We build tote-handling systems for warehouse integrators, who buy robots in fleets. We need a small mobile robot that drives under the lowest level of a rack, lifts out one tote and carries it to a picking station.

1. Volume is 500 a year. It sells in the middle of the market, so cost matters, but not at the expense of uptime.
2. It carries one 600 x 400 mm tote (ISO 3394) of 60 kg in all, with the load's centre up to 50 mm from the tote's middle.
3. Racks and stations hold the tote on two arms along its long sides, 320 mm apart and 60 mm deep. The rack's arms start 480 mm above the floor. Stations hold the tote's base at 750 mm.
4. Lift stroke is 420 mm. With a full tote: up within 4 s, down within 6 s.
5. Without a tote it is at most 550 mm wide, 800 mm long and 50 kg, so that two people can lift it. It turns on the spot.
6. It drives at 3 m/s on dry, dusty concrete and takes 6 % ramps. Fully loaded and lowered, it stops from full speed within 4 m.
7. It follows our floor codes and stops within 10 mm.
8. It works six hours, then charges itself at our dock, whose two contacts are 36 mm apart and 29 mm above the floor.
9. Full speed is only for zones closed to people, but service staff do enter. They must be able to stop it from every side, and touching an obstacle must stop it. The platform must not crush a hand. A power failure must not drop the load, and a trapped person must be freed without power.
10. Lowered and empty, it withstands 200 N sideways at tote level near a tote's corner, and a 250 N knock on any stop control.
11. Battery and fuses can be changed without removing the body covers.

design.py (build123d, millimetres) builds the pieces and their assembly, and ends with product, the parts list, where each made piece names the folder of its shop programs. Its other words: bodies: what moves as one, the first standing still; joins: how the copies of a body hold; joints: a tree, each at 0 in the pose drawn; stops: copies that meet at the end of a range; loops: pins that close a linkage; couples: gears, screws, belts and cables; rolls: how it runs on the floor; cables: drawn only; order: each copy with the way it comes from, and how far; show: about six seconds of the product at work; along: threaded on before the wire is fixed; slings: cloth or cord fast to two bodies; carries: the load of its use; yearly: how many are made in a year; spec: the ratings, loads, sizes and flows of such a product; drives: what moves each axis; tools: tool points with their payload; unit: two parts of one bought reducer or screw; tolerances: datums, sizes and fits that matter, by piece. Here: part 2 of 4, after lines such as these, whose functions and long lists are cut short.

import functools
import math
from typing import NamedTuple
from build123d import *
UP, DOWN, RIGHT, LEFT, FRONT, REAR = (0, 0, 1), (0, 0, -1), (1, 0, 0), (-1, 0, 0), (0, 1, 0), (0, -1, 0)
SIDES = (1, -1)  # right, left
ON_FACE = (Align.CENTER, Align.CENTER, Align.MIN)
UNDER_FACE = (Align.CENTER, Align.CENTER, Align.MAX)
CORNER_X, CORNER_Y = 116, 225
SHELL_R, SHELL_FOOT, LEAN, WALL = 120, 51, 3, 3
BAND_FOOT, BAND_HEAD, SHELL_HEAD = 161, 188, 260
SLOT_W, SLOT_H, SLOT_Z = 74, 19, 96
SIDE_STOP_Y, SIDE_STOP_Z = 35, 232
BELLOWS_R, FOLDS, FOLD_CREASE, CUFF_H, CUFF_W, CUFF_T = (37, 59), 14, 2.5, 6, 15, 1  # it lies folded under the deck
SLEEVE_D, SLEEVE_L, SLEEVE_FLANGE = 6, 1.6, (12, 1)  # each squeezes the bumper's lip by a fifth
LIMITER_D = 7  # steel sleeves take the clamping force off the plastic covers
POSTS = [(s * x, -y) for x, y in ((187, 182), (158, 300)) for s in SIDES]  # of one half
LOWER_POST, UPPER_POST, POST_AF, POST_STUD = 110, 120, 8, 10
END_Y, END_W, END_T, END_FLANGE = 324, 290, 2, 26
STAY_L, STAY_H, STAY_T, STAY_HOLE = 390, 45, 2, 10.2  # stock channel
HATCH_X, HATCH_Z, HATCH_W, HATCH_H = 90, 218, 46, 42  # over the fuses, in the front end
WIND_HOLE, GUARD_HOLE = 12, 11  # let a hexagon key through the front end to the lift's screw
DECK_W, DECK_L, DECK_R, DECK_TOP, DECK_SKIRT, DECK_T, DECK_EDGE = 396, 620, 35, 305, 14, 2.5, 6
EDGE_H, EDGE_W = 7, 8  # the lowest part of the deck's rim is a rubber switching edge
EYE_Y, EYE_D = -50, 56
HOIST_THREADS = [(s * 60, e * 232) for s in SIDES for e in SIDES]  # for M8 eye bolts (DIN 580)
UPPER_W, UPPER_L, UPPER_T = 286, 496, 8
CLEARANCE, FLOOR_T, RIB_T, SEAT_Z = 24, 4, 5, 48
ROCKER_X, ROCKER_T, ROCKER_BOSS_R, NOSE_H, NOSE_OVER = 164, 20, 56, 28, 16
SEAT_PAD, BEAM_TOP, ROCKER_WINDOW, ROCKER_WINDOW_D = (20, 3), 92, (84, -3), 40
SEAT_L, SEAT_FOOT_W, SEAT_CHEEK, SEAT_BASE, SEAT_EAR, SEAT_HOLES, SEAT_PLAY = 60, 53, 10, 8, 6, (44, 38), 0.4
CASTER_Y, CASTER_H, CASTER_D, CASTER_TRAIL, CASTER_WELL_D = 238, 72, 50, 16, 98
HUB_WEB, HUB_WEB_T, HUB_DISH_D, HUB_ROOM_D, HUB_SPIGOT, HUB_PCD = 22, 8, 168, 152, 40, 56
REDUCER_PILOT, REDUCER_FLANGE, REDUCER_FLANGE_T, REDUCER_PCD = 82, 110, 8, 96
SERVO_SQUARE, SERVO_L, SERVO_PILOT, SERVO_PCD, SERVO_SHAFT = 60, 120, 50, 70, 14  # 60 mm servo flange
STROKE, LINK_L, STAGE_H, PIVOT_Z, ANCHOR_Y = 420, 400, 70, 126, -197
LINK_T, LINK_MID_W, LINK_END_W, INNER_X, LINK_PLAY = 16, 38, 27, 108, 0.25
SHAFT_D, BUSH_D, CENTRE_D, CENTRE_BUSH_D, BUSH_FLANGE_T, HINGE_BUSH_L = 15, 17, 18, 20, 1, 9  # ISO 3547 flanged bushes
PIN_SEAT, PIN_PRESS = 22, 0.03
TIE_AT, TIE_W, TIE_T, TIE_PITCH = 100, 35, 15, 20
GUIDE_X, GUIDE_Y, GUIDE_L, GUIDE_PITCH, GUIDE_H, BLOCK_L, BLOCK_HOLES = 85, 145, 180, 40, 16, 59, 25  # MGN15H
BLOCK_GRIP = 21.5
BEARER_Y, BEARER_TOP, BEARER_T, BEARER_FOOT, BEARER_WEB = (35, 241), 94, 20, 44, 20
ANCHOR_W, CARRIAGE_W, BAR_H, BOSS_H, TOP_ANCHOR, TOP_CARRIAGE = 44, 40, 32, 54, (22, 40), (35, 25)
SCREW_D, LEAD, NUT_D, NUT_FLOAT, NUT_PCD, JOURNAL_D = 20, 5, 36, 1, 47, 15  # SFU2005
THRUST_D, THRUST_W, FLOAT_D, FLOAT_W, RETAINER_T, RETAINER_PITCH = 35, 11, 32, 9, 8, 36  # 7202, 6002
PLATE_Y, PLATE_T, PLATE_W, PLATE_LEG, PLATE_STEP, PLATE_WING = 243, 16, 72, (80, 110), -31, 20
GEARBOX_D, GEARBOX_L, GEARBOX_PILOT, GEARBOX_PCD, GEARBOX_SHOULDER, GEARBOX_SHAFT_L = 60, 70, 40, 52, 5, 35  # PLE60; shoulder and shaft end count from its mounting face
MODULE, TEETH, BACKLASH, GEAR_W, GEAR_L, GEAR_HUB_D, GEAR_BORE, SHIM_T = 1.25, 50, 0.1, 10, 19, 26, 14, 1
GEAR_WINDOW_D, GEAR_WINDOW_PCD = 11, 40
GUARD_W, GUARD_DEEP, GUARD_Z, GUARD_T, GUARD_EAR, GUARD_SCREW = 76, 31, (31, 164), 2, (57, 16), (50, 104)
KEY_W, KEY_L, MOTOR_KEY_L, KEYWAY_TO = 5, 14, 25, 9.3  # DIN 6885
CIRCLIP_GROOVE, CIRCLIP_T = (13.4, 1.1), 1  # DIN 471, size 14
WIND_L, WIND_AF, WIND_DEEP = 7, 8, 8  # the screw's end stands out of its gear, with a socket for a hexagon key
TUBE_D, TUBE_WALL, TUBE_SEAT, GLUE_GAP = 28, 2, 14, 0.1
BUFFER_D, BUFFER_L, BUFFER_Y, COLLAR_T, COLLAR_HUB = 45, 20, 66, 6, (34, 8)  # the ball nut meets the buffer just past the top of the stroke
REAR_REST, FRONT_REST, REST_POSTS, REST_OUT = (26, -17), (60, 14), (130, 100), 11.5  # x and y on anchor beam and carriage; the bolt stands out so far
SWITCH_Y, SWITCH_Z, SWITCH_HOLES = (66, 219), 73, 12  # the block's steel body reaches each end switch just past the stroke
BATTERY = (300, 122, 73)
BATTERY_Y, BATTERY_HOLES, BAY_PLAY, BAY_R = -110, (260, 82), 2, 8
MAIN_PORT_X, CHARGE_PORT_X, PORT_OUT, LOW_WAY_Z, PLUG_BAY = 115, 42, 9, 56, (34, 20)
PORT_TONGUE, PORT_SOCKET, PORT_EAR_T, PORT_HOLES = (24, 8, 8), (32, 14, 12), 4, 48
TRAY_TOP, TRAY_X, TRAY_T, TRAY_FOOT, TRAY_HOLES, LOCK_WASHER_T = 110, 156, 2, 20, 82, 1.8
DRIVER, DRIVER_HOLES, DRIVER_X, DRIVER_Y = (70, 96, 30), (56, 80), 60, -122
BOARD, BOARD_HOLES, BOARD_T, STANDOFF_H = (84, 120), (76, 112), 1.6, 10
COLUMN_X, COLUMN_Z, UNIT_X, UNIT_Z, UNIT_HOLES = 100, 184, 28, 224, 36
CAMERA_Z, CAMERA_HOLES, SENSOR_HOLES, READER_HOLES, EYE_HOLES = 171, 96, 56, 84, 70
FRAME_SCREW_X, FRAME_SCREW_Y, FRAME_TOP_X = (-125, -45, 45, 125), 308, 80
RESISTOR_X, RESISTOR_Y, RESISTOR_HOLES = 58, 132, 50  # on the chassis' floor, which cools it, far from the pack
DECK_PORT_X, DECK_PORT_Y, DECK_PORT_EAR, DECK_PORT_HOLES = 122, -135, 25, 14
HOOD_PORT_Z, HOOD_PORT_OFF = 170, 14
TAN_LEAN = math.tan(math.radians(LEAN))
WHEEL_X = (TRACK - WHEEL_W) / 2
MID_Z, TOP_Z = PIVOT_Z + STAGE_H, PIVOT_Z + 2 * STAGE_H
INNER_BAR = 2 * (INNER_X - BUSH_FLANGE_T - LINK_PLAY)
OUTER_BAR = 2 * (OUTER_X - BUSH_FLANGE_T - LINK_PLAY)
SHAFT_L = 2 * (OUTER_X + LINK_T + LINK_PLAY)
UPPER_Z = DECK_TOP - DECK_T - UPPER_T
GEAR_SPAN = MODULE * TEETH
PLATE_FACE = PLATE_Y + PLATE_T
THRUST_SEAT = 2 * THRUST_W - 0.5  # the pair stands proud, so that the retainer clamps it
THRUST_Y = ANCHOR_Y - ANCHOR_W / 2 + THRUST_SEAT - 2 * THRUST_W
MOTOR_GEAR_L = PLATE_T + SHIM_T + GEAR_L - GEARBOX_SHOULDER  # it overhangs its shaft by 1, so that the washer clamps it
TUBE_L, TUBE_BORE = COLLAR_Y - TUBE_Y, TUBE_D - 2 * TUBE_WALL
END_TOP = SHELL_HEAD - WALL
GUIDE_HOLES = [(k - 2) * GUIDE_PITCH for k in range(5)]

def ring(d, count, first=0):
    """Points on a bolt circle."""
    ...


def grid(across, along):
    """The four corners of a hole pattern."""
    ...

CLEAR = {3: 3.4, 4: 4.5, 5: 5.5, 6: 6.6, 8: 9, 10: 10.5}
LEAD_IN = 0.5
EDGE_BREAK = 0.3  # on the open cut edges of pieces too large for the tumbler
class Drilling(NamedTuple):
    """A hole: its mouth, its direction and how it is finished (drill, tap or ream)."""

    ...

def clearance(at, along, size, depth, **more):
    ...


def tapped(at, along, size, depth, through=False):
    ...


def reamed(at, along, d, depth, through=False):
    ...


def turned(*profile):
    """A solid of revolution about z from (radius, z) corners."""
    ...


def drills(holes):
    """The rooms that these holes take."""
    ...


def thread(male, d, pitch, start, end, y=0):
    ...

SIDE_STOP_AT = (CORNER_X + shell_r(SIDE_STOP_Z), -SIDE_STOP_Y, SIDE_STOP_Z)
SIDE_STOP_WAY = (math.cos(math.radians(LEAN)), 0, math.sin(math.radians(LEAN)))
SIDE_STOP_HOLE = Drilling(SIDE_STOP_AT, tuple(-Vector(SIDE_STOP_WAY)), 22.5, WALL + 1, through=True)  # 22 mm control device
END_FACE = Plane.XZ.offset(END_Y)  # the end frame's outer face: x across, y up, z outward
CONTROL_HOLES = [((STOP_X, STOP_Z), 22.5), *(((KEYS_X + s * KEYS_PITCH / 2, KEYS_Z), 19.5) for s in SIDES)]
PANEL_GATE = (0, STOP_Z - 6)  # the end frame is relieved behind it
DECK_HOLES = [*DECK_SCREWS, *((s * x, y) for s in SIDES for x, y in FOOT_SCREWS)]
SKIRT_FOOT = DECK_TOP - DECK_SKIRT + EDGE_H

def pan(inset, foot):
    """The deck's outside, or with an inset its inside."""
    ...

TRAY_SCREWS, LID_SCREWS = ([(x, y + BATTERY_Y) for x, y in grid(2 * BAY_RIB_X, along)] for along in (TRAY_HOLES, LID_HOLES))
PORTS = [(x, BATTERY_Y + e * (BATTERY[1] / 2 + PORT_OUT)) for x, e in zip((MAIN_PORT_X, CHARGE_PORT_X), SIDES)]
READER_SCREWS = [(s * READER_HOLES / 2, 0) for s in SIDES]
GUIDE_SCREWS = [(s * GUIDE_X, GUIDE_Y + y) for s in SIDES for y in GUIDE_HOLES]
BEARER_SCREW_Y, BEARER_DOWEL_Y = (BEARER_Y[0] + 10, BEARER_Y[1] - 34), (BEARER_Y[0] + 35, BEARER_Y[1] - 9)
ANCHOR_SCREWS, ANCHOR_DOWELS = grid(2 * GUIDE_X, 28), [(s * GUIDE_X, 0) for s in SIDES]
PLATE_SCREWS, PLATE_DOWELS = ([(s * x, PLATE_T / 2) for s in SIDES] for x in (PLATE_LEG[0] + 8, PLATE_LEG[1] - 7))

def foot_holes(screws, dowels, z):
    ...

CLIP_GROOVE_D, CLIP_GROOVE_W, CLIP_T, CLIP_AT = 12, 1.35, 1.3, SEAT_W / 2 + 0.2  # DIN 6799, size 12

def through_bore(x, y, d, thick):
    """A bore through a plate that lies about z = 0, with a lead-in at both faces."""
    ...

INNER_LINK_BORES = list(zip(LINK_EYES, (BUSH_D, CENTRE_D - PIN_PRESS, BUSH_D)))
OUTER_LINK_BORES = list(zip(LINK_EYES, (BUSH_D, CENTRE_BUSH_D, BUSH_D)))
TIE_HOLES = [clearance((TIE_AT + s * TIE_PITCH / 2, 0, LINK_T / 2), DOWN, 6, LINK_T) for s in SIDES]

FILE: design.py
def link_outline():
    """Tapers from the crossing, where it is bent most, to both eyes."""
    taper = math.degrees(math.asin((LINK_MID_W - LINK_END_W) / LINK_L))
    with BuildSketch() as blank:
        with BuildLine():
            for s in SIDES:
                crown = CenterArc((0, 0), LINK_MID_W / 2, 90 * s - taper, 2 * taper)
                eye = CenterArc((s * LINK_L / 2, 0), LINK_END_W / 2, taper - 90 * s, 180 - 2 * taper)
                Line(eye @ 1, crown @ 0)
                Line(crown @ 1, -(eye @ 0))
        make_face()
    return blank.sketch


def link(bores, holes=()):
    with BuildPart() as part:
        extrude(link_outline(), amount=LINK_T / 2, both=True)
        add([*(through_bore(x, 0, d, LINK_T) for x, d in bores), *drills(holes)], mode=Mode.SUBTRACT)
    return part.part


def make_inner_link():
    return link(INNER_LINK_BORES, TIE_HOLES)


def make_outer_link():
    return link(OUTER_LINK_BORES)


def end_tap(z, way):
    """For the screw and washer that keep a link on its pin or shaft."""
    return tapped((0, 0, z), way, 6, 14)


SHAFT_TAPS = [end_tap(s * SHAFT_L / 2, (0, 0, -s)) for s in SIDES]


def shaft(d):
    with BuildPart() as part:
        Cylinder(d / 2, SHAFT_L)
        chamfer(part.edges().filter_by(GeomType.CIRCLE), LEAD_IN)
        add(drills(SHAFT_TAPS), mode=Mode.SUBTRACT)
    return part.part


def make_cross_shaft():
    """Joins the two stages; it slides through the bushes of four links."""
    return shaft(SHAFT_D)


def make_centre_shaft():
    """Pressed into both inner links, which it makes a frame with the tie bar."""
    return shaft(CENTRE_D)


PIN_L = PIN_SEAT + BUSH_FLANGE_T + LINK_T + 2 * LINK_PLAY
PIN_TAP = end_tap(PIN_L, DOWN)


def make_link_pin():
    with BuildPart() as part:
        Cylinder(SHAFT_D / 2, PIN_L, align=ON_FACE)
        chamfer(part.edges().filter_by(GeomType.CIRCLE), LEAD_IN)
        add(drills([PIN_TAP]), mode=Mode.SUBTRACT)
    return part.part


def gear_windows(length):
    return [Drilling((x, y, length), DOWN, GEAR_WINDOW_D, GEAR_W, through=True) for x, y in ring(GEAR_WINDOW_PCD, 6, 30)]


def gear_outline():
    """Involute teeth of 20 degrees, one of them on +x."""
    pitch = GEAR_SPAN / 2
    root, tip, base = pitch - 1.25 * MODULE, pitch + MODULE, pitch * math.cos(math.radians(20))
    involute = lambda r: math.tan(math.acos(base / r)) - math.acos(base / r)
    half = lambda r: (math.pi * MODULE - BACKLASH) / (4 * pitch) + involute(pitch) - involute(r)
    point = lambda r, k, side: (r * math.cos(math.tau * k / TEETH + side * half(r)), r * math.sin(math.tau * k / TEETH + side * half(r)))
    with BuildSketch() as blank:
        with BuildLine():
            for k in range(TEETH):
                for side in SIDES:
                    ThreePointArc(*(point(r, k, side) for r in (root, pitch, tip)))
                ThreePointArc(*(point(tip, k, side) for side in (-1, 0, 1)))
                ThreePointArc(point(root, k, 1), point(root, k + 0.5, 0), point(root, k + 1, -1))
        make_face()
    return blank.sketch


def gear(length):
    """Two of them tie the screw to the motor's brake by steel teeth and keys. z = 0 is the end of the hub."""
    with BuildPart() as part:
        extrude(Plane.XY.offset(length) * gear_outline(), amount=GEAR_W, dir=DOWN)
        Cylinder(GEAR_HUB_D / 2, length, align=ON_FACE)
        add([Pos(0, 0, length / 2) * through_bore(0, 0, GEAR_BORE, length), *drills(gear_windows(length))], mode=Mode.SUBTRACT)
        Box(KEYWAY_TO, KEY_W, length, align=(Align.MIN, Align.CENTER, Align.MIN), mode=Mode.SUBTRACT)
    return part.part


def make_lift_gear():
    return gear(GEAR_L)


def make_motor_gear():
    """Its long hub reaches through the drive plate to the shoulder of the reducer's shaft."""
    return gear(MOTOR_GEAR_L)


def pin_seats(length):
    """The press fits in both ends of a cross bar, whose pivot axis is x."""
    return [reamed((s * length / 2, 0, 0), (-s, 0, 0), SHAFT_D - PIN_PRESS, PIN_SEAT) for s in SIDES]


def block_holes(face, way, thick):
    """Counterbored holes for the two rail blocks."""
    return [clearance((s * GUIDE_X + x, y, face), way, 3, thick, bore=(6.5, thick - BLOCK_GRIP)) for s in SIDES for x, y in grid(BLOCK_HOLES, BLOCK_HOLES)]


FOOT = SEAT_Z - PIVOT_Z


def bar_outline(half, radius=6.5):
    """A cross bar seen from behind, from the corners of its right half."""
    with BuildSketch() as blank:
        Polygon(*half, *((-x, z) for x, z in half[::-1]), align=None)
        end = max(x for x, _ in half)
        fillet(blank.vertices().filter_by(lambda v: abs(v.X) < end - 1 and abs(v.Y - FOOT) > 0.1), radius)
    return blank.sketch


TIE_BAR_TAPS = [tapped((s * INNER_X, e * TIE_PITCH / 2, 0), (-s, 0, 0), 6, 16) for s in SIDES for e in SIDES]


def make_tie_bar():
    with BuildPart() as part:
        Box(2 * INNER_X, TIE_W, TIE_T)
        add(drills(TIE_BAR_TAPS), mode=Mode.SUBTRACT)
    return part.part


ANCHOR_REAR_HOLES = [tapped((x, -ANCHOR_W / 2, z), FRONT, 5, 14) for x, z in grid(RETAINER_PITCH, RETAINER_PITCH)]
ANCHOR_FOOT_HOLES = foot_holes(ANCHOR_SCREWS, ANCHOR_DOWELS, FOOT)
ANCHOR_TOP_HOLES = [tapped((s * REAR_REST[0], REAR_REST[1], BOSS_H / 2), DOWN, 5, 12) for s in SIDES]
THRUST_SHOULDER_D, THRUST_RELIEF = 28, 2


def anchor_outline():
    end, h, boss, inner, outer = OUTER_BAR / 2, BAR_H / 2, BOSS_H / 2, GUIDE_X - BEARER_T / 2, GUIDE_X + BEARER_T / 2
    return bar_outline([(32, -boss), (50, -h), (inner, -h), (inner, FOOT), (outer, FOOT), (outer, -h), (end, -h), (end, h), (50, h), (32, boss)])


def make_anchor_beam():
    """Carries the fixed lower pivots, the screw's thrust bearings and, opposite them, the stop tube."""
    with BuildPart() as part:
        extrude(Plane.XZ * anchor_outline(), amount=ANCHOR_W / 2, both=True)
        r, shoulder, relief, seat, floor = THRUST_D / 2, THRUST_SHOULDER_D / 2, -THRUST_SEAT - THRUST_RELIEF, (TUBE_D + GLUE_GAP) / 2, TUBE_SEAT - ANCHOR_W
        add(Plane.XZ.offset(ANCHOR_W / 2) * turned((0, 0), (r + LEAD_IN, 0), (r, -LEAD_IN), (r, -THRUST_SEAT), (shoulder, -THRUST_SEAT), (shoulder, relief), (TUBE_BORE / 2, relief),
                                                   (TUBE_BORE / 2, floor), (seat, floor), (seat, LEAD_IN - ANCHOR_W), (seat + LEAD_IN, -ANCHOR_W), (0, -ANCHOR_W)), mode=Mode.SUBTRACT)
        add(drills(ANCHOR_REAR_HOLES + ANCHOR_FOOT_HOLES + ANCHOR_TOP_HOLES + pin_seats(OUTER_BAR)), mode=Mode.SUBTRACT)
    return part.part


RETAINER_SCREW_HOLES = [clearance((x, y, RETAINER_T), DOWN, 5, RETAINER_T) for x, y in grid(RETAINER_PITCH, RETAINER_PITCH)]


def retainer_outline():
    with BuildSketch() as blank:
        RectangleRounded(RETAINER_PITCH + 16, RETAINER_PITCH + 16, 8)
        Circle(THRUST_SHOULDER_D / 2 + 0.5, mode=Mode.SUBTRACT)
    return blank.sketch


def make_bearing_retainer():
    """Takes the drive's whole thrust if the deck is driven down onto its rest bolts. Its screws, at 3.5 N m, clamp the bearings with 15 kN."""
    with BuildPart() as part:
        extrude(retainer_outline(), amount=RETAINER_T)
        add(drills(RETAINER_SCREW_HOLES), mode=Mode.SUBTRACT)
    return part.part


def make_stop_tube():
    """Covers the screw, and leads the force of an overrun at the top straight back to the thrust bearings."""
    return tube(TUBE_D, TUBE_BORE, TUBE_L)


def make_stop_collar():
    """Seats the buffer on the stop tube, whose end lies at z = 0."""
    bore, seat, hub, deep = TUBE_BORE / 2, (TUBE_D + GLUE_GAP) / 2, COLLAR_HUB[0] / 2, COLLAR_HUB[1]
    return turned((bore, 0), (seat, 0), (seat, LEAD_IN - deep), (seat + LEAD_IN, -deep), (hub, -deep), (hub, 0), (BUFFER_D / 2, 0), (BUFFER_D / 2, COLLAR_T), (bore, COLLAR_T))


NUT_SCREWS = [p for p in ring(NUT_PCD, 8) if abs(p[0]) > 1]
CARRIAGE_NUT_HOLES = [tapped((x, CARRIAGE_W / 2, z), REAR, 6, 13) for x, z in NUT_SCREWS]
CARRIAGE_TOP_HOLES = [*block_holes(BAR_H / 2, DOWN, BAR_H), *(tapped((s * FRONT_REST[0], FRONT_REST[1], BAR_H / 2), DOWN, 5, 12) for s in SIDES)]


def carriage_outline():
    end, h, boss = INNER_BAR / 2, BAR_H / 2, BOSS_H / 2
    return bar_outline([(32, -boss), (44, -h), (end, -h), (end, h), (44, h), (32, boss)])


def make_carriage():
    """The ball nut floats in its bore; its screws are tightened once the screw has run it into line."""
    with BuildPart() as part:
        extrude(Plane.XZ * carriage_outline(), amount=CARRIAGE_W / 2, both=True)
        add(drills([reamed((0, CARRIAGE_W / 2, 0), REAR, NUT_D + NUT_FLOAT, CARRIAGE_W, through=True)]), mode=Mode.SUBTRACT)
        add(drills(CARRIAGE_NUT_HOLES + CARRIAGE_TOP_HOLES + pin_seats(INNER_BAR)), mode=Mode.SUBTRACT)
    return part.part


PLATE_BORES = [reamed((0, PLATE_T, 0), REAR, FLOAT_D, PLATE_T, through=True), reamed((0, 0, -GEAR_SPAN), FRONT, GEARBOX_PILOT, PLATE_T, through=True)]
PLATE_TAPS = [tapped((s * GUARD_SCREW[0], 0, GUARD_SCREW[1] - PIVOT_Z), FRONT, 4, PLATE_T, through=True) for s in SIDES]
PLATE_GEARBOX_HOLES = [clearance((x, 0, z - GEAR_SPAN), FRONT, 5, PLATE_T) for x, z in ring(GEARBOX_PCD, 4, 45)]
PLATE_FOOT_HOLES = foot_holes(PLATE_SCREWS, PLATE_DOWELS, FOOT)


def plate_outline():
    low, wing, (leg, end) = -GEAR_SPAN - 29, PLATE_STEP + PLATE_WING, PLATE_LEG
    return bar_outline([(PLATE_W / 2, low), (PLATE_W / 2, PLATE_STEP), (leg, PLATE_STEP), (leg, FOOT), (end, FOOT), (end, wing), (64, wing), (56, 8), (20, 24)])


def make_drive_plate():
    """Carries the screw's floating bearing and the lift reducer. Origin: on the screw's axis, in the rear face."""
    with BuildPart() as part:
        extrude(Plane.XZ * plate_outline(), amount=PLATE_T, dir=FRONT)
        add(drills([*PLATE_BORES, *PLATE_GEARBOX_HOLES, *PLATE_TAPS, *PLATE_FOOT_HOLES]), mode=Mode.SUBTRACT)
    return part.part


BEARER_TOP_HOLES = [tapped((0, GUIDE_Y + y, BEARER_TOP), DOWN, 3, 8) for y in GUIDE_HOLES]
BEARER_FOOT_HOLES = foot_holes([(0, y) for y in BEARER_SCREW_Y], [(0, y) for y in BEARER_DOWEL_Y], SEAT_Z)
SWITCH_SCREWS = [(y, SWITCH_Z + s * SWITCH_HOLES / 2) for y in SWITCH_Y for s in SIDES]
BEARER_SIDE_HOLES = [tapped((-BEARER_T / 2, y, z), RIGHT, 3, 10) for y, z in SWITCH_SCREWS]


def bearer_outline(stock=0):
    """A bridge, seen from the right; with stock on its top and under its feet."""
    (rear, front), top, foot, arch = BEARER_Y, BEARER_TOP + stock, SEAT_Z - stock, BEARER_TOP - BEARER_WEB
    with BuildSketch() as blank:
        Polygon((rear, foot), (rear + BEARER_FOOT, foot), (rear + BEARER_FOOT, arch), (front - BEARER_FOOT, arch), (front - BEARER_FOOT, foot), (front, foot), (front, top), (rear, top), align=None)
        fillet(blank.vertices().filter_by(lambda v: abs(v.Y - arch) < 0.1), 15)
    return blank.sketch


def make_bearer():
    """Carries a lower guide rail."""
    with BuildPart() as part:
        extrude(Plane.YZ * bearer_outline(), amount=BEARER_T / 2, both=True)
        add(drills(BEARER_TOP_HOLES + BEARER_FOOT_HOLES + BEARER_SIDE_HOLES), mode=Mode.SUBTRACT)
    return part.part


TOP_ANCHOR_FACE, TOP_CARRIAGE_FACE = UPPER_Z - TOP_Z, UPPER_Z - GUIDE_H - TOP_Z
TOP_ANCHOR_SCREW_X = (-75, -30, 30, 75)
TOP_ANCHOR_TAPS = [tapped((x, 0, TOP_ANCHOR_FACE), DOWN, 5, 14) for x in TOP_ANCHOR_SCREW_X]
TOP_BLOCK_HOLES = block_holes(TOP_CARRIAGE_FACE - TOP_CARRIAGE[1], UP, TOP_CARRIAGE[1])


def make_top_anchor():
    with BuildPart() as part:
        with Locations((0, 0, TOP_ANCHOR_FACE)):
            Box(INNER_BAR, *TOP_ANCHOR, align=UNDER_FACE)
        add(drills(TOP_ANCHOR_TAPS + pin_seats(INNER_BAR)), mode=Mode.SUBTRACT)
    return part.part


def make_top_carriage():
    with BuildPart() as part:
        with Locations((0, 0, TOP_CARRIAGE_FACE)):
            Box(OUTER_BAR, *TOP_CARRIAGE, align=UNDER_FACE)
        add(drills(TOP_BLOCK_HOLES + pin_seats(OUTER_BAR)), mode=Mode.SUBTRACT)
    return part.part


EYE_SCREWS = [(s * EYE_HOLES / 2, EYE_Y) for s in SIDES]
DECK_PORT_SCREWS = [(DECK_PORT_X - DECK_PORT_EAR, DECK_PORT_Y + s * DECK_PORT_HOLES / 2) for s in SIDES]
UPPER_HOLES = [
    *(tapped((x, y, UPPER_T), DOWN, size, UPPER_T, through=True) for size, spots in ((8, HOIST_THREADS), (5, DECK_HOLES), (4, EYE_SCREWS), (3, GUIDE_SCREWS + DECK_PORT_SCREWS)) for x, y in spots),
    *(clearance((x, ANCHOR_Y, UPPER_T), DOWN, 5, UPPER_T, sink=11.2) for x in TOP_ANCHOR_SCREW_X),  # ISO 10642
]


def upper_outline():
    with BuildSketch() as blank:
        RectangleRounded(UPPER_W, UPPER_L, 8)
        for y0, y1 in ((-178, -90), (-10, 216)):
            with Locations((0, (y0 + y1) / 2)):
                RectangleRounded(2 * (GUIDE_X - 15), y1 - y0, 15, mode=Mode.SUBTRACT)
        for y0, y1 in ((-218, -110), (-70, 70), (110, 218)):
            with Locations(*((s * UPPER_W / 2, (y0 + y1) / 2) for s in SIDES)):
                RectangleRounded(74, y1 - y0, 15, mode=Mode.SUBTRACT)
        with Locations((0, EYE_Y)):
            Circle(EYE_D / 2 - 2, mode=Mode.SUBTRACT)
    return blank.sketch


def make_upper_frame():
    with BuildPart() as part:
        extrude(upper_outline(), amount=UPPER_T)
        chamfer(part.faces().filter_by(Axis.Z).edges(), EDGE_BREAK)
        add(drills(UPPER_HOLES), mode=Mode.SUBTRACT)
    return part.part


# ================================================================ Carriers for the electrics


def folded(corners, thick):
    """The section of a sheet that is bent square at these corners of its centre line, with an inner radius of one thickness."""
    with BuildSketch() as section:
        with BuildLine() as centre:
            FilletPolyline(*corners, radius=1.5 * thick)
        trace(centre.wire(), thick)
    return section.sketch


GUARD_FACE, GUARD_LID_W = PLATE_FACE + GUARD_DEEP, GUARD_W - 5 * GUARD_T


def make_gear_guard():
    """A hood over both gears, which keeps their grease in and the cables out, with an ear at each side."""
    side, face, ear, (low, high), setback = (GUARD_W - GUARD_T) / 2, GUARD_FACE - GUARD_T / 2, PLATE_FACE + GUARD_T / 2, GUARD_Z, 2 * GUARD_T
    half, lid = [(GUARD_EAR[0], ear), (side, ear), (side, face)], high - GUARD_T / 2
    with BuildPart() as part:
        extrude(Plane.XY.offset(low) * folded([*half, *((-x, y) for x, y in half[::-1])], GUARD_T), amount=high - setback - low, dir=UP)
        with BuildSketch(Plane.XZ.offset(-PLATE_FACE)):
            Rectangle(3 * GUARD_EAR[0], 3 * high)
            with Locations((0, GUARD_SCREW[1])):
                Rectangle(2 * GUARD_EAR[0], GUARD_EAR[1], mode=Mode.SUBTRACT)
        extrude(amount=setback, dir=FRONT, mode=Mode.SUBTRACT)
        extrude(Plane.YZ * folded([(face, lid - 10), (face, lid), (PLATE_FACE + setback, lid)], GUARD_T), amount=GUARD_LID_W / 2, both=True)
        add(drills([clearance((s * GUARD_SCREW[0], PLATE_FACE, GUARD_SCREW[1]), FRONT, 4, GUARD_T) for s in SIDES]), mode=Mode.SUBTRACT)
        add(drills([Drilling((0, GUARD_FACE, PIVOT_Z), REAR, GUARD_HOLE, GUARD_T, through=True)]), mode=Mode.SUBTRACT)
    return part.part


DRIVER_SCREWS = [(s * DRIVER_X + x, DRIVER_Y + y) for s in SIDES for x, y in grid(*DRIVER_HOLES)]
TRAY_Y = (-171, -60)


def make_driver_tray():
    """Bridges the battery."""
    leg, top, foot = TRAY_X - TRAY_T / 2, TRAY_TOP - TRAY_T / 2, SEAT_Z + TRAY_T / 2
    half = [(TRAY_X + TRAY_FOOT, foot), (leg, foot), (leg, top)]
    with BuildPart() as part:
        extrude(Plane.XZ.offset(-TRAY_Y[1]) * folded([*half, *((-x, z) for x, z in half[::-1])], TRAY_T), amount=TRAY_Y[1] - TRAY_Y[0], dir=REAR)
        add(drills([clearance((x, y, TRAY_TOP), DOWN, 4, TRAY_T) for x, y in DRIVER_SCREWS]), mode=Mode.SUBTRACT)
        add(drills([Drilling((x, y, SEAT_Z), UP, 6.5, TRAY_T, through=True) for x, y in TRAY_SCREWS]), mode=Mode.SUBTRACT)
    return part.part


COLUMN_SCREWS = [(COLUMN_X + x, COLUMN_Z + z) for x, z in grid(*DRIVER_HOLES)]
STANDOFFS = [(x - COLUMN_X, COLUMN_Z + z) for x, z in grid(*BOARD_HOLES)]
UNIT_SCREWS = [(x, UNIT_Z + z) for x, z in grid(2 * UNIT_X, UNIT_HOLES)]
CAMERA_SCREWS = [(s * CAMERA_HOLES / 2, CAMERA_Z) for s in SIDES]
SENSOR_SCREWS = [(s * SENSOR_HOLES / 2, SLOT_Z) for s in SIDES]
LAMP_X, LAMP_Z, GROMMET_X, GROMMET_Z, GROMMET_HOLE = 100, 178, 16, 140, 12
GROMMETS = [(s * GROMMET_X, GROMMET_Z) for s in SIDES]
CLINCH_HOLE = {4: 5.4, 5: 6.4}


def make_end_frame():
    web, flange = END_T / 2 - END_Y, END_FLANGE - END_Y
    foot, top = SEAT_Z + END_T / 2, END_TOP - END_T / 2
    with BuildPart() as part:
        extrude(Plane.YZ * folded([(flange, foot), (web, foot), (web, top), (flange, top)], END_T), amount=END_W / 2, both=True)
        with BuildSketch(END_FACE):
            for spots, d in ((COLUMN_SCREWS + UNIT_SCREWS, CLEAR[4]), (CAMERA_SCREWS + SENSOR_SCREWS, CLEAR[3]), (STANDOFFS, 4.2), ([*GROMMETS, (0, SLOT_Z), PANEL_GATE], GROMMET_HOLE)):
                with Locations(*spots):
                    Circle(d / 2)
            for spot, d in [*CONTROL_HOLES, ((0, PIVOT_Z), WIND_HOLE)]:
                with Locations(spot):
                    Circle(d / 2)
            with Locations((0, CAMERA_Z)):
                RectangleRounded(82, 26, 4)
            with Locations((-HATCH_X, HATCH_Z)):
                RectangleRounded(HATCH_W - 2, HATCH_H, 3)
        extrude(amount=-END_T, mode=Mode.SUBTRACT)
        add(drills([Drilling((x, -FRAME_SCREW_Y, SEAT_Z), UP, CLINCH_HOLE[5], END_T, through=True) for x in FRAME_SCREW_X]), mode=Mode.SUBTRACT)
        add(drills([Drilling((s * FRAME_TOP_X, -FRAME_SCREW_Y, END_TOP), DOWN, CLINCH_HOLE[4], END_T, through=True) for s in SIDES]), mode=Mode.SUBTRACT)
    return part.part


STAY_ORIGIN = Vector(SIDE_STOP_AT[0], 0, SIDE_STOP_Z) - Vector(SIDE_STOP_WAY) * WALL * math.cos(math.radians(LEAN))
STAY_POST_DEEP = (STAY_ORIGIN.X - POSTS[0][0]) / math.cos(math.radians(LEAN))
STAY_HOLES = [
    Drilling((-SIDE_STOP_Y, 0, 0), UP, SIDE_STOP_HOLE.d, STAY_T, through=True),
    *(Drilling((e * POSTS[0][1], s * STAY_H / 2, STAY_POST_DEEP + s * (STAY_H - STAY_T) / 2 * TAN_LEAN), (0, -s, 0), STAY_HOLE, STAY_T, through=True) for s in SIDES for e in SIDES),
]


def make_side_stay():
    """A channel behind a side stop button, which leads a blow on it into two posts. z = 0 is its back, which leans with the shell."""
    with BuildPart() as part:
        with BuildSketch(Plane.YZ):
            Rectangle(STAY_H, STAY_H, align=(Align.CENTER, Align.MIN))
            with Locations((0, STAY_T)):
                Rectangle(STAY_H - 2 * STAY_T, STAY_H, align=(Align.CENTER, Align.MIN), mode=Mode.SUBTRACT)
        extrude(amount=STAY_L / 2, both=True)
        add(drills(STAY_HOLES), mode=Mode.SUBTRACT)
    return part.part


def bare_board():
    with BuildPart() as part:
        with BuildSketch():
            Rectangle(*BOARD)
            with Locations(*grid(*BOARD_HOLES)):
                Circle(1.6, mode=Mode.SUBTRACT)
        extrude(amount=BOARD_T)
    return part.part


def make_power_board():
    return bare_board()


def make_control_board():
    return bare_board()


# ================================================================ Bought parts, drawn to their catalogue sizes

CAP_HEAD = {3: 5.5, 4: 7, 5: 8.5, 6: 10}
BUTTON_HEAD = {3: 5.7, 4: 7.6, 5: 9.5, 6: 10.5}
KEY_SIZE = {"ISO4762": {3: 2.5, 4: 3, 5: 4, 6: 5}, "ISO7380": {3: 2, 4: 2.5, 5: 3, 6: 4}, "ISO10642": {4: 2.5, 5: 3}}


def tube(outer, inner, length, z=0):
    return turned((inner / 2, z), (outer / 2, z), (outer / 2, z + length), (inner / 2, z + length))


@functools.cache
def screw(standard, d, length):
    r = d / 2
    if standard == "ISO4762":
        head = [(r, 0), (CAP_HEAD[d] / 2, 0), (CAP_HEAD[d] / 2, 0.9 * d), (0.45 * CAP_HEAD[d], d), (0, d)]
    elif standard == "ISO7380":
        head = [(r, 0), (BUTTON_HEAD[d] / 2, 0), (BUTTON_HEAD[d] / 2, 0.08 * d), (0.45 * BUTTON_HEAD[d], 0.22 * d), (0.2 * BUTTON_HEAD[d], 0.55 * d), (0, 0.55 * d)]
    else:
        head = [(r, -0.62 * d), (1.12 * d, 0), (0, 0)]
    with BuildPart() as part:
        add(turned((0, -length), (r - 0.4, -length), (r, 0.4 - length), *head))
        with BuildSketch(Plane.XY.offset(head[-1][1])):
            RegularPolygon(KEY_SIZE[standard][d] / 2, 6, major_radius=False)
        extrude(amount=-0.4 * d, mode=Mode.SUBTRACT)
    return part.part


def hex_nut(flats, bore, high):
    with BuildPart() as part:
        with BuildSketch():
            RegularPolygon(flats / 2, 6, major_radius=False)
            Circle(bore / 2, mode=Mode.SUBTRACT)
        extrude(amount=high)
    return part.part


def make_caster_nut():
    with BuildPart() as part:
        add(hex_nut(16, 10, 8.4))
        add(turned((5, 8.4), (7.5, 8.4), (6.4, 11.4), (5, 11.4)))
    return part.part


def make_hinge_clip():
    with BuildPart() as part:
        add(tube(23, CLIP_GROOVE_D, CLIP_T))
        Box(12, 10.4, 5, align=(Align.MIN, Align.CENTER, Align.CENTER), mode=Mode.SUBTRACT)
    return part.part


def clinch_nut(size, body):
    return turned((size / 2, -0.9), (CLINCH_HOLE[size] / 2, -0.9), (CLINCH_HOLE[size] / 2, 0), (body / 2, 0), (body / 2, 2), (size / 2, 2))


def make_dowel():
    return turned((0, 0), (2, 0), (2.5, 0.5), (2.5, 15.5), (2, 16), (0, 16))


def make_diamond_pin():
    """Relieved along x, the line to its round dowel."""
    with BuildPart() as part:
        add(turned((0, 0), (2, 0), (2.5, 0.5), (2.5, 9), (2.495, 9), (2.495, 15.5), (2, 16), (0, 16)))
        with BuildSketch(Plane.XY.offset(9)):
            Circle(3)
            Polygon((1.9, 0), (0.5, 2.5), (-0.5, 2.5), (-1.9, 0), (-0.5, -2.5), (0.5, -2.5), align=None, mode=Mode.SUBTRACT)
        extrude(amount=7, mode=Mode.SUBTRACT)
    return part.part


def flanged_bush(shaft_d, seat_d, length=LINK_T + BUSH_FLANGE_T):
    """z = 0 lies under its flange."""
    bore, outer, flange, end = shaft_d / 2 + 0.025, seat_d / 2 + 0.02, seat_d / 2 + 3, BUSH_FLANGE_T - length
    return turned((bore, end), (outer - 0.3, end), (outer, end + 0.6), (outer, 0), (flange, 0), (flange, BUSH_FLANGE_T), (bore, BUSH_FLANGE_T))


def post(length):
    with BuildPart() as part:
        with BuildSketch():
            RegularPolygon(POST_AF / 2, 6, major_radius=False)
        extrude(amount=length)
        Cylinder(2.5, POST_STUD, align=UNDER_FACE)
        add(drills([tapped((0, 0, length), DOWN, 5, 14)]), mode=Mode.SUBTRACT)
    return part.part


def post_threads(length):
    return [thread(True, 5, 0.8, 0, -POST_STUD), thread(False, 5, 0.8, length, length - 14)]


SERVO_FLANGE_T, SERVO_SHAFT_L, SERVO_PLUGS = 8, 30, (-84, -106)

def make_servo_case():
    """Stator, brake and encoder in their case; z = 0 is the flange, and the sockets stand on +y."""
    with BuildPart() as part:
        with BuildSketch():
            RectangleRounded(SERVO_SQUARE, SERVO_SQUARE, 4)
        extrude(amount=-SERVO_L)
        with BuildSketch(Plane.XY.offset(-SERVO_FLANGE_T)):
            with Locations(*ring(SERVO_PCD + 12, 4, 45)):
                RectangleRounded(20, 20, 5)
        extrude(amount=-SERVO_L, mode=Mode.SUBTRACT)
        for z in (-66, -96):  # joints to the brake and the encoder
            add(tube(90, SERVO_SQUARE - 1, 1, z), mode=Mode.SUBTRACT)
        Cylinder(SERVO_PILOT / 2 - 0.01, 3, align=ON_FACE)
        with Locations(*((0, SERVO_SQUARE / 2 + 5, z) for z in SERVO_PLUGS)):
            Box(24, 10, 14)
        add(turned((0, 3), (7.05, 3), (7.05, -10), (16, -10), (16, -62), (6, -62), (6, -72), (22, -72), (22, -80), (6, -80), (6, -102), (0, -102)), mode=Mode.SUBTRACT)
        add(drills([clearance((x, y, 0), DOWN, 5, SERVO_FLANGE_T) for x, y in ring(SERVO_PCD, 4, 45)]), mode=Mode.SUBTRACT)
    return part.part


def make_servo_rotor():
    """Keyed shaft, magnet rotor and brake disc."""
    with BuildPart() as part:
        add(turned((0, SERVO_SHAFT_L), (6.5, SERVO_SHAFT_L), (7, SERVO_SHAFT_L - 0.5), (7, -10.1), (15.5, -10.1), (15.5, -61.9), (5.95, -61.9), (5.95, -72.3), (21, -72.3), (21, -79.7),
                   (5.95, -79.7), (5.95, -101), (0, -101)))
        with Locations((SERVO_SHAFT / 2, 0, SERVO_SHAFT_L - 10)):
            Box(4, KEY_W, 16)
    return part.part


def make_reducer_input():
    """Sun gear with its keyed hub; z = 0 is the motor's flange."""
    with BuildPart() as part:
        add(turned((SERVO_SHAFT / 2, 5), (15, 5), (15, 33), (9, 33), (9, 44), (0, 44), (0, 31), (SERVO_SHAFT / 2, 31)))
        with Locations((SERVO_SHAFT / 2, 0, 5)):
            Box(4.6, KEY_W, 26, align=ON_FACE, mode=Mode.SUBTRACT)
    return part.part


def servo_taps(z):
    return [tapped((x, y, z), UP, 5, 10) for x, y in ring(SERVO_PCD, 4, 45)]


REDUCER_BACK, REDUCER_FACE = -ROCKER_T - 2, WHEEL_X + HUB_WEB - ROCKER_X - ROCKER_T / 2
WHEEL_TAPS = [tapped((x, y, REDUCER_FACE), DOWN, 6, 14) for x, y in ring(HUB_PCD, 6)]


def input_room(z):
    """Pilot and room for the sun gear, from a motor flange at z."""
    return [(15.05, z + 33.1), (15.05, z + 4.9), (12, z + 4.9), (12, z + 4), (SERVO_PILOT / 2, z + 4), (SERVO_PILOT / 2, z)]


def make_wheel_reducer():
    """z = 0 lies on the rocker's outer face."""
    with BuildPart() as part:
        pilot = REDUCER_PILOT / 2 - 0.015
        add(turned((pilot - LEAD_IN, REDUCER_BACK), (pilot, REDUCER_BACK + LEAD_IN), (pilot, 0), (REDUCER_FLANGE / 2, 0), (REDUCER_FLANGE / 2, REDUCER_FLANGE_T), (41, REDUCER_FLANGE_T),
                   (41, REDUCER_FACE - 6), (33.05, REDUCER_FACE - 6), (33.05, 14), (9.5, 14), (9.5, REDUCER_BACK + 33.1), *input_room(REDUCER_BACK)))
        add(drills(servo_taps(REDUCER_BACK) + [clearance((x, y, REDUCER_FLANGE_T), DOWN, 6, REDUCER_FLANGE_T) for x, y in ring(REDUCER_PCD, 6)]), mode=Mode.SUBTRACT)
    return part.part


def make_wheel_reducer_output():
    with BuildPart() as part:
        spigot = HUB_SPIGOT / 2 - 0.015
        add(turned((9.5, 14.1), (33, 14.1), (33, REDUCER_FACE - 5.9), (36, REDUCER_FACE - 5.9), (36, REDUCER_FACE), (spigot, REDUCER_FACE), (spigot, REDUCER_FACE + 4.5),
                   (spigot - LEAD_IN, REDUCER_FACE + 5), (0, REDUCER_FACE + 5), (0, 23), (9.5, 23)))
        add(drills(WHEEL_TAPS), mode=Mode.SUBTRACT)
    return part.part


GEARBOX_TAPS = [*(tapped((x, y, 0), DOWN, 5, 12) for x, y in ring(GEARBOX_PCD, 4, 45)), *servo_taps(-GEARBOX_L)]
GEARBOX_END_TAP = tapped((0, 0, GEARBOX_SHAFT_L), DOWN, 5, 12)
MOTOR_KEY_AT, SCREW_KEY_AT = (GEARBOX_SHAFT_L - GEARBOX_SHOULDER) / 2, SHIM_T + GEAR_L / 2


def make_lift_reducer():
    with BuildPart() as part:
        Cylinder(GEARBOX_D / 2, GEARBOX_L, align=UNDER_FACE)
        with BuildSketch(Plane.XY.offset(-GEARBOX_L)):
            RectangleRounded(SERVO_SQUARE, SERVO_SQUARE, 4)
        extrude(amount=20)
        Cylinder(GEARBOX_PILOT / 2 - 0.015, 3, align=ON_FACE)
        add(turned((0, 3), (8.55, 3), (8.55, -6), (20.05, -6), (20.05, -34), (9.5, -34), (9.5, 33.1 - GEARBOX_L), *input_room(-GEARBOX_L), (0, -GEARBOX_L)), mode=Mode.SUBTRACT)
        add(drills(GEARBOX_TAPS), mode=Mode.SUBTRACT)
    return part.part


def gear_end(shoulder, end, key_at, key_l):
    """A keyed shaft end for a gear."""
    r = GEAR_BORE / 2 - 0.01
    with BuildPart() as part:
        add(turned((0, shoulder), (r, shoulder), (r, end - LEAD_IN), (r - LEAD_IN, end), (0, end)))
        with Locations((6, 0, shoulder + key_at)):
            Box(4, KEY_W, key_l, mode=Mode.SUBTRACT)
    return part.part


def make_lift_reducer_output():
    with BuildPart() as part:
        add(turned((0, GEARBOX_SHOULDER), (8.5, GEARBOX_SHOULDER), (8.5, -6.1), (20, -6.1), (20, -33.9), (9.5, -33.9), (9.5, -25), (0, -25)))
        add(gear_end(GEARBOX_SHOULDER, GEARBOX_SHAFT_L, MOTOR_KEY_AT, MOTOR_KEY_L))
        add(drills([GEARBOX_END_TAP]), mode=Mode.SUBTRACT)
    return part.part


def key(middle, length):
    """z = 0 is the shoulder of its shaft."""
    with BuildPart() as part:
        with Locations((6.5, 0, middle)):
            Box(KEY_W, KEY_W, length)
    return part.part


def make_gear_circlip():
    with BuildPart() as part:
        add(tube(18, CIRCLIP_GROOVE[0], CIRCLIP_T))
        with Locations(*((-8.6, s * 2.6) for s in SIDES)):
            Cylinder(1.8, CIRCLIP_T, align=ON_FACE)
            Cylinder(0.85, CIRCLIP_T, align=ON_FACE, mode=Mode.SUBTRACT)
        Box(12, 1.4, 5, align=(Align.MAX, Align.CENTER, Align.CENTER), mode=Mode.SUBTRACT)
    return part.part


SCREW_SHOULDER, LOCK_NUT_T = PLATE_FACE - THRUST_Y, 8.6


def make_ball_screw():
    """Ends machined by its maker; z = 0 is the outer face of the thrust bearings."""
    journal, tail, groove = JOURNAL_D / 2, -LOCK_NUT_T - 3, SCREW_SHOULDER + SHIM_T + GEAR_L
    with BuildPart() as part:
        add(turned((0, tail), (journal - LEAD_IN, tail), (journal, tail + LEAD_IN), (journal, 2 * THRUST_W), (SCREW_D / 2, 2 * THRUST_W), (SCREW_D / 2, SCREW_SHOULDER - FLOAT_W),
                   (journal, SCREW_SHOULDER - FLOAT_W), (journal, SCREW_SHOULDER - 0.3), (7, SCREW_SHOULDER - 0.3), (7, SCREW_SHOULDER), (0, SCREW_SHOULDER)))
        add(gear_end(SCREW_SHOULDER, groove + WIND_L, SCREW_KEY_AT, KEY_L))
        add(tube(SCREW_D, *CIRCLIP_GROOVE, groove), mode=Mode.SUBTRACT)
        with BuildSketch(Plane.XY.offset(groove + WIND_L)):  # 18 N m on a key here slip the motor's brake and wind the loaded deck up
            RegularPolygon(WIND_AF / 2, 6, major_radius=False)
        extrude(amount=-WIND_DEEP, mode=Mode.SUBTRACT)
    return part.part


NUT_FLANGE_T = 10


def make_ball_nut():
    with BuildPart() as part:
        with BuildSketch():
            Circle(29)
            Rectangle(60, 44, mode=Mode.INTERSECT)
            with Locations(*NUT_SCREWS):
                Circle(CLEAR[6] / 2, mode=Mode.SUBTRACT)
        extrude(amount=NUT_FLANGE_T)
        Cylinder(NUT_D / 2 - 0.015, 41, align=UNDER_FACE)
        Hole(SCREW_D / 2 + 0.025)
    return part.part


def make_lock_nut():
    with BuildPart() as part:
        add(turned((JOURNAL_D / 2, 0), (10.5, 0), (12, 1.5), (12, LOCK_NUT_T - 2), (10.5, LOCK_NUT_T), (JOURNAL_D / 2, LOCK_NUT_T)))
        with PolarLocations(12, 4):
            Box(3.6, 4, 2 * LOCK_NUT_T, mode=Mode.SUBTRACT)
    return part.part


REST_HEAD, REST_PAD, REST_SHANK = 3.5, 3, 15


def make_rest_bolt():
    """z = 0 is the face of its pad."""
    with BuildPart() as part:
        add(turned((0, 0), (3.5, 0), (4, -0.5), (4, -REST_PAD), (0, -REST_PAD)))
        with BuildSketch(Plane.XY.offset(-REST_PAD)):
            RegularPolygon(4, 6, major_radius=False)
        extrude(amount=-REST_HEAD)
        with Locations((0, 0, -REST_PAD - REST_HEAD)):
            Cylinder(2.5, REST_SHANK, align=UNDER_FACE)
    return part.part


def sleeve(bore, d, length):
    """A flanged spacer sleeve; z = 0 is the end that its screw clamps."""
    flange, thick = SLEEVE_FLANGE
    return turned((bore / 2, 0), (d / 2, 0), (d / 2, length), (flange / 2, length), (flange / 2, length + thick), (bore / 2, length + thick))


def limiter(length):
    """A split compression limiter of spring steel; it is drawn closed down to its hole."""
    with BuildPart() as part:
        add(tube(LIMITER_D + 0.04, 5.6, length))
        Box(LIMITER_D, 0.4, length, align=(Align.MIN, Align.CENTER, Align.MIN), mode=Mode.SUBTRACT)
    return part.part


LEAD_NOTCH = 4  # the switching edge's lead comes down into it with the deck


def make_bellows():
    """Closes the lift in all round, from the upper shells' flange to the deck. It is drawn folded."""
    (inner, outer), foot, head = BELLOWS_R, SHELL_HEAD, DECK_TOP - DECK_T
    levels = [foot + CUFF_T + k * (head - CUFF_H - foot - CUFF_T) / (2 * FOLDS) for k in range(2 * FOLDS + 1)]
    creases = [(outer if k % 2 else inner + FOLD_CREASE, z) for k, z in enumerate(levels)]
    with BuildSketch(Plane.XZ) as section:
        Polygon((inner, foot), (inner + CUFF_W, foot), (inner + CUFF_W, foot + CUFF_T), *creases, (inner + FOLD_CREASE, head - CUFF_T), (inner + CUFF_W, head - CUFF_T), (inner + CUFF_W, head),
                (inner, head), *((r - FOLD_CREASE, z) for r, z in creases[::-1]), align=None)
    with BuildPart() as part:
        for turn, (x, y) in zip((0, 90, 180, 270), ((CORNER_X, CORNER_Y), (-CORNER_X, CORNER_Y), (-CORNER_X, -CORNER_Y), (CORNER_X, -CORNER_Y))):
            start = Location((x, y), turn) * section.sketch
            revolve(start, Axis((x, y, 0), UP), 90)
            extrude(start, amount=2 * (CORNER_X if turn % 180 else CORNER_Y), dir=Vector(REAR).rotate(Axis.Z, turn))
        with Locations((CORNER_X + inner, DECK_PORT_Y, head)):
            Box(CUFF_W, LEAD_NOTCH, LEAD_NOTCH, align=(Align.MIN, Align.CENTER, Align.MAX), mode=Mode.SUBTRACT)
    return part.part


def make_deck_edge():
    nose = SKIRT_FOOT - EDGE_H
    with BuildPart() as part:
        with BuildSketch(Plane.XY.offset(nose)):
            RectangleRounded(DECK_W, DECK_L, DECK_R)
        extrude(amount=EDGE_H)
        add(pan(DECK_T, SKIRT_FOOT))
        with BuildSketch(Plane.XY.offset(nose)):
            RectangleRounded(DECK_W - 2 * EDGE_W, DECK_L - 2 * EDGE_W, DECK_R - EDGE_W)
        extrude(amount=DECK_SKIRT, mode=Mode.SUBTRACT)
        fillet(part.faces().sort_by(Axis.Z)[0].inner_wires()[0].edges(), 4.5)
        fillet(part.faces().sort_by(Axis.Z)[0].outer_wire().edges(), 2)
    return part.part


DECK_PORT, DECK_TONGUE, DECK_PORT_EAR_T, DECK_PLUG_T = (24, 16, 13), (16, 8, 8), 3, 5


def make_deck_socket():
    """Open above: the deck plugs in as it is laid on. z = 0 lies under the upper frame."""
    with BuildPart() as part:
        with BuildSketch():
            with Locations((-DECK_PORT_EAR / 2 - 2, 0)):
                RectangleRounded(DECK_PORT_EAR + 6, DECK_PORT_HOLES + 9, 3)
            with Locations(*((x - DECK_PORT_X, y - DECK_PORT_Y) for x, y in DECK_PORT_SCREWS)):
                Circle(CLEAR[3] / 2, mode=Mode.SUBTRACT)
        extrude(amount=-DECK_PORT_EAR_T)
        with Locations((0, 0, UPPER_T - DECK_PLUG_T - 0.5)):
            Box(*DECK_PORT, align=UNDER_FACE)
            Box(*(side + 1 for side in DECK_TONGUE), align=UNDER_FACE, mode=Mode.SUBTRACT)
    return part.part


def make_deck_plug():
    """z = 0 lies under the deck."""
    with BuildPart() as part:
        Box(*DECK_PORT[:2], DECK_PLUG_T, align=UNDER_FACE)
        with Locations((0, 0, -DECK_PLUG_T)):
            Box(*DECK_TONGUE, align=UNDER_FACE)
        chamfer(part.faces().sort_by(Axis.Z)[0].edges(), 2)
    return part.part


HOOD_PORT_L, HOOD_PORT_THREAD, HOOD_PLUG_L = 22, 6, 26


def make_hood_socket():
    """An M8 connector in a holder that clips on a post; the origin is on the post's axis."""
    with BuildPart() as part:
        with BuildSketch():
            Circle(POST_AF / 2 + 2.5)
            Rectangle(6, HOOD_PORT_OFF, align=(Align.CENTER, Align.MIN))
            RegularPolygon(POST_AF / 2, 6, major_radius=False, mode=Mode.SUBTRACT)
            Rectangle(POST_AF - 2, POST_AF, align=(Align.CENTER, Align.MAX), mode=Mode.SUBTRACT)
        extrude(amount=12)
        with Locations((0, HOOD_PORT_OFF)):
            Cylinder(5, HOOD_PORT_L, align=ON_FACE)
            Cylinder(4, HOOD_PORT_L + HOOD_PORT_THREAD + 1, align=ON_FACE)
    return part.part


def make_hood_plug():
    return turned((4, 0), (5, 0), (5, 16), (3, HOOD_PLUG_L), (0, HOOD_PLUG_L), (0, HOOD_PORT_THREAD), (4, HOOD_PORT_THREAD))


def make_wind_plug():
    """z = 0 lies on the shell."""
    r = WIND_HOLE / 2
    return turned((0, 1.5), (r + 1, 1.5), (r + 2, 0), (r, 0), (r, -WALL), (r + 0.6, -WALL), (r - 0.5, -WALL - 2), (r - 1.5, -WALL - 2), (r - 1.5, 0), (0, 0))


def make_seat_pad():
    with BuildPart() as part:
        Box(SEAT_PAD[0], SEAT_L, SEAT_PAD[1], align=ON_FACE)
    return part.part


def make_grommet():
    r = GROMMET_HOLE / 2
    return turned((4, 1.5), (r + 2, 1.5), (r + 2, 0), (r, 0), (r, -END_T), (r + 2, -END_T), (r + 2, -END_T - 1.5), (4, -END_T - 1.5))


RAIL_H, RAIL_GRIP = 10, 5.5
BLOCK_TAPS = [tapped((x, y, GUIDE_H), DOWN, 3, 4) for x, y in grid(BLOCK_HOLES, BLOCK_HOLES)]


def rail_section(play):
    with BuildSketch(Plane.XZ) as section:
        Rectangle(15 + 2 * play, RAIL_H + play, align=(Align.CENTER, Align.MIN))
        with Locations((-7.5, 7), (7.5, 7)):
            Circle(1.5 - play, mode=Mode.SUBTRACT)
    return section.sketch


def make_guide_rail():
    with BuildPart() as part:
        extrude(rail_section(0), amount=GUIDE_L / 2, both=True)
        add(drills([clearance((0, y, RAIL_H), DOWN, 3, RAIL_H, bore=(6, RAIL_H - RAIL_GRIP)) for y in GUIDE_HOLES]), mode=Mode.SUBTRACT)
    return part.part


def make_guide_block():
    with BuildPart() as part:
        with Locations((0, 0, GUIDE_H)):
            Box(32, BLOCK_L - 15, 12, align=UNDER_FACE)
        with Locations((0, 0, GUIDE_H - 0.5)):
            Box(31, BLOCK_L, 11.5, align=UNDER_FACE)
        extrude(rail_section(0.03), amount=BLOCK_L, both=True, mode=Mode.SUBTRACT)
        add(drills(BLOCK_TAPS), mode=Mode.SUBTRACT)
    return part.part


STEM_L = NOSE_H + 16


def make_caster_stem():
    """z = 0 is the floor."""
    return turned((0, 52), (10, 52), (10, 55), (7, 55), (7, 66), (22, 66), (22, CASTER_H - 2), (20, CASTER_H), (5, CASTER_H), (5, CASTER_H + STEM_L), (0, CASTER_H + STEM_L))


def make_caster_fork():
    with BuildPart() as part:
        with BuildSketch(Plane.YZ):
            with Locations((-CASTER_TRAIL, CASTER_D / 2)):
                Circle(11)
            Polygon((-CASTER_TRAIL - 11, CASTER_D / 2), (-CASTER_TRAIL + 9, CASTER_D / 2 - 6), (18, 56), (-20, 56), align=None)
            with Locations((-CASTER_TRAIL, CASTER_D / 2)):
                Circle(4.05, mode=Mode.SUBTRACT)
        extrude(amount=5.9, both=True)
        add(tube(44, 0, 14.9, 51))
        add(turned((0, 51.9), (10.1, 51.9), (10.1, 55.1), (7.05, 55.1), (7.05, 66), (0, 66)), mode=Mode.SUBTRACT)
    return part.part


def make_caster_wheel():
    """Twin wheels on their axle, along z."""
    r = CASTER_D / 2
    half = [(4, 6), (r - 1.5, 6), (r, 7.5), (r, 16.5), (r - 1.5, 18), (18, 18), (17, 16), (8, 16), (8, 18), (0, 18)]
    return turned(*half, *((x, -z) for x, z in half[::-1]))


BATTERY_TAPS = [tapped((x, y, 0), UP, 4, 10) for x, y in grid(*BATTERY_HOLES)]


def make_battery():
    with BuildPart() as part:
        Box(*BATTERY, align=ON_FACE)
        fillet(part.edges().filter_by(Axis.Z), 6)
        add(drills(BATTERY_TAPS), mode=Mode.SUBTRACT)
        for x, y in PORTS:  # two noses, whose contact tongues point up
            with Locations((x, y - BATTERY_Y, SEAT_Z - CLEARANCE - 0.5)):
                Box(PORT_TONGUE[0] + 4, 2 * PORT_OUT, 18, align=UNDER_FACE)
                Box(*PORT_TONGUE, align=ON_FACE)
        chamfer(part.edges().filter_by(lambda edge: abs(edge.center().Z - (SEAT_Z - CLEARANCE - 0.5 + PORT_TONGUE[2])) < 0.01), 2)
    return part.part


def make_battery_socket():
    """Open below: the pack plugs in as it rises into its bay."""
    with BuildPart() as part:
        with BuildSketch():
            RectangleRounded(PORT_HOLES + 12, PORT_SOCKET[1], 3)
            with Locations(*((s * PORT_HOLES / 2, 0) for s in SIDES)):
                Circle(CLEAR[4] / 2, mode=Mode.SUBTRACT)
        extrude(amount=PORT_EAR_T)
        Box(*PORT_SOCKET, align=ON_FACE)
        Box(*(side + 1 for side in PORT_TONGUE), align=ON_FACE, mode=Mode.SUBTRACT)
        with Locations((0, PORT_SOCKET[1] / 2, PORT_SOCKET[2] / 2)):  # the cables' crimped contacts lie in this window, and press on the tongue
            Box(PORT_TONGUE[0], PORT_SOCKET[1] / 2, 7, mode=Mode.SUBTRACT)
    return part.part


def unit(size, taps, sockets=(), fins=0):
    """A boxed electric unit on z = 0, with cooling fins on its lid, and sockets (x, z) on its +y end or else a terminal block on the lid."""
    wide, long, high = size
    with BuildPart() as part:
        Box(*size, align=ON_FACE)
        chamfer(part.edges().filter_by(Axis.Z), 2)
        if fins:
            with Locations((0, 0, high)):
                with GridLocations(wide / (fins + 1), 0, fins, 1):
                    Box(wide / (fins + 1) / 2, long, 5, align=UNDER_FACE, mode=Mode.SUBTRACT)
        if sockets:
            with Locations(*((x, long / 2, z) for x, z in sockets)):
                Box(9.5, 2 * SOCKET_L, 9.5)
        else:
            with Locations((0, 0, high)):
                Box(24, 12, 2 * SOCKET_L)
        add(drills(taps), mode=Mode.SUBTRACT)
    return part.part


SOCKET_L = 6
DRIVER_TAPS = [tapped((x, y, 0), UP, 4, 8) for x, y in grid(*DRIVER_HOLES)]
SOCKET_PITCH, SOCKET_Z = 11, 16
SOCKETS = [((k - 2.5) * SOCKET_PITCH, SOCKET_Z) for k in range(6)]
COMPUTER = (80, 104, 46)
UNIT_TAPS = [tapped((0, s * UNIT_HOLES / 2, 0), UP, 4, 8) for s in SIDES]
SAFETY_RELAY, CONTACTOR, CONVERTER = (45, 48, 62), (45, 48, 56), (50, 48, 30)
CAMERA, CAMERA_SOCKET_X, CAMERA_TAPS = (108, 32, 26), 36, [tapped((s * CAMERA_HOLES / 2, 0, 0), UP, 3, 8) for s in SIDES]
SENSOR, SENSOR_TAPS = (SLOT_W - 2, SLOT_H - 2, 14.5), [tapped((s * SENSOR_HOLES / 2, 0, 0), UP, 3, 8) for s in SIDES]
RESISTOR, RESISTOR_TAPS = (46, 65, 24), [tapped((0, s * RESISTOR_HOLES / 2, 0), UP, 3, 8) for s in SIDES]


def bare_unit(size, taps):
    with BuildPart() as part:
        Box(*size, align=ON_FACE)
        chamfer(part.edges().filter_by(Axis.Z), 2)
        add(drills(taps), mode=Mode.SUBTRACT)
    return part.part


def make_horn():
    with BuildPart() as part:
        add(turned((0, 0), (24, 0), (24, 22), (21, 22), (8, 16), (0, 18)))
        add(drills(UNIT_TAPS), mode=Mode.SUBTRACT)
    return part.part


def make_depth_camera():
    with BuildPart() as part:
        add(unit(CAMERA, CAMERA_TAPS, [(CAMERA_SOCKET_X, SOCKET_Z)]))
        with BuildSketch():
            RectangleRounded(80, 24, 3)
        extrude(amount=-5)
        with Locations(*((x, 0, -5) for x in (-27, 0, 27))):
            Cylinder(7, 2, mode=Mode.SUBTRACT)
    return part.part


def make_range_sensor():
    with BuildPart() as part:
        add(bare_unit(SENSOR, SENSOR_TAPS))
        with Locations(*((x, 0, SENSOR[2]) for x in (-12, 8, 26))):
            Cylinder(4, 1.6, mode=Mode.SUBTRACT)
    return part.part


READER_H, READER_FLANGE_T = 62, 4


def make_code_reader():
    """Camera over a hood with its ring light."""
    with BuildPart() as part:
        with BuildSketch():
            RectangleRounded(READER_HOLES + 14, 54, 8)
            with Locations(*READER_SCREWS):
                Circle(CLEAR[4] / 2, mode=Mode.SUBTRACT)
        extrude(amount=READER_FLANGE_T)
        Box(50, 50, READER_H, align=ON_FACE)
        add(turned((0, 0), (23, 0), (23, 26), (9, 26), (9, 20), (6, 20), (6, 22), (0, 22)), mode=Mode.SUBTRACT)
    return part.part


def make_tote_sensor():
    """z = 0 lies under the upper frame; it looks up through the deck."""
    with BuildPart() as part:
        with BuildSketch():
            RectangleRounded(EYE_HOLES + 14, 56, 8)
            with Locations(*((x, 0) for x, _ in EYE_SCREWS)):
                Circle(CLEAR[4] / 2, mode=Mode.SUBTRACT)
        extrude(amount=-4)
        Box(46, 46, 20, align=UNDER_FACE)
        Cylinder(EYE_D / 2 - 3, UPPER_T - 3, align=ON_FACE)
        with Locations(*((x, 0, UPPER_T - 3) for x in (-10, 10))):
            Cylinder(7, 2, mode=Mode.SUBTRACT)
    return part.part


SWITCH_L, SWITCH_H, SWITCH_OUT = 34, 8, 3  # its face stands so far above the bearer
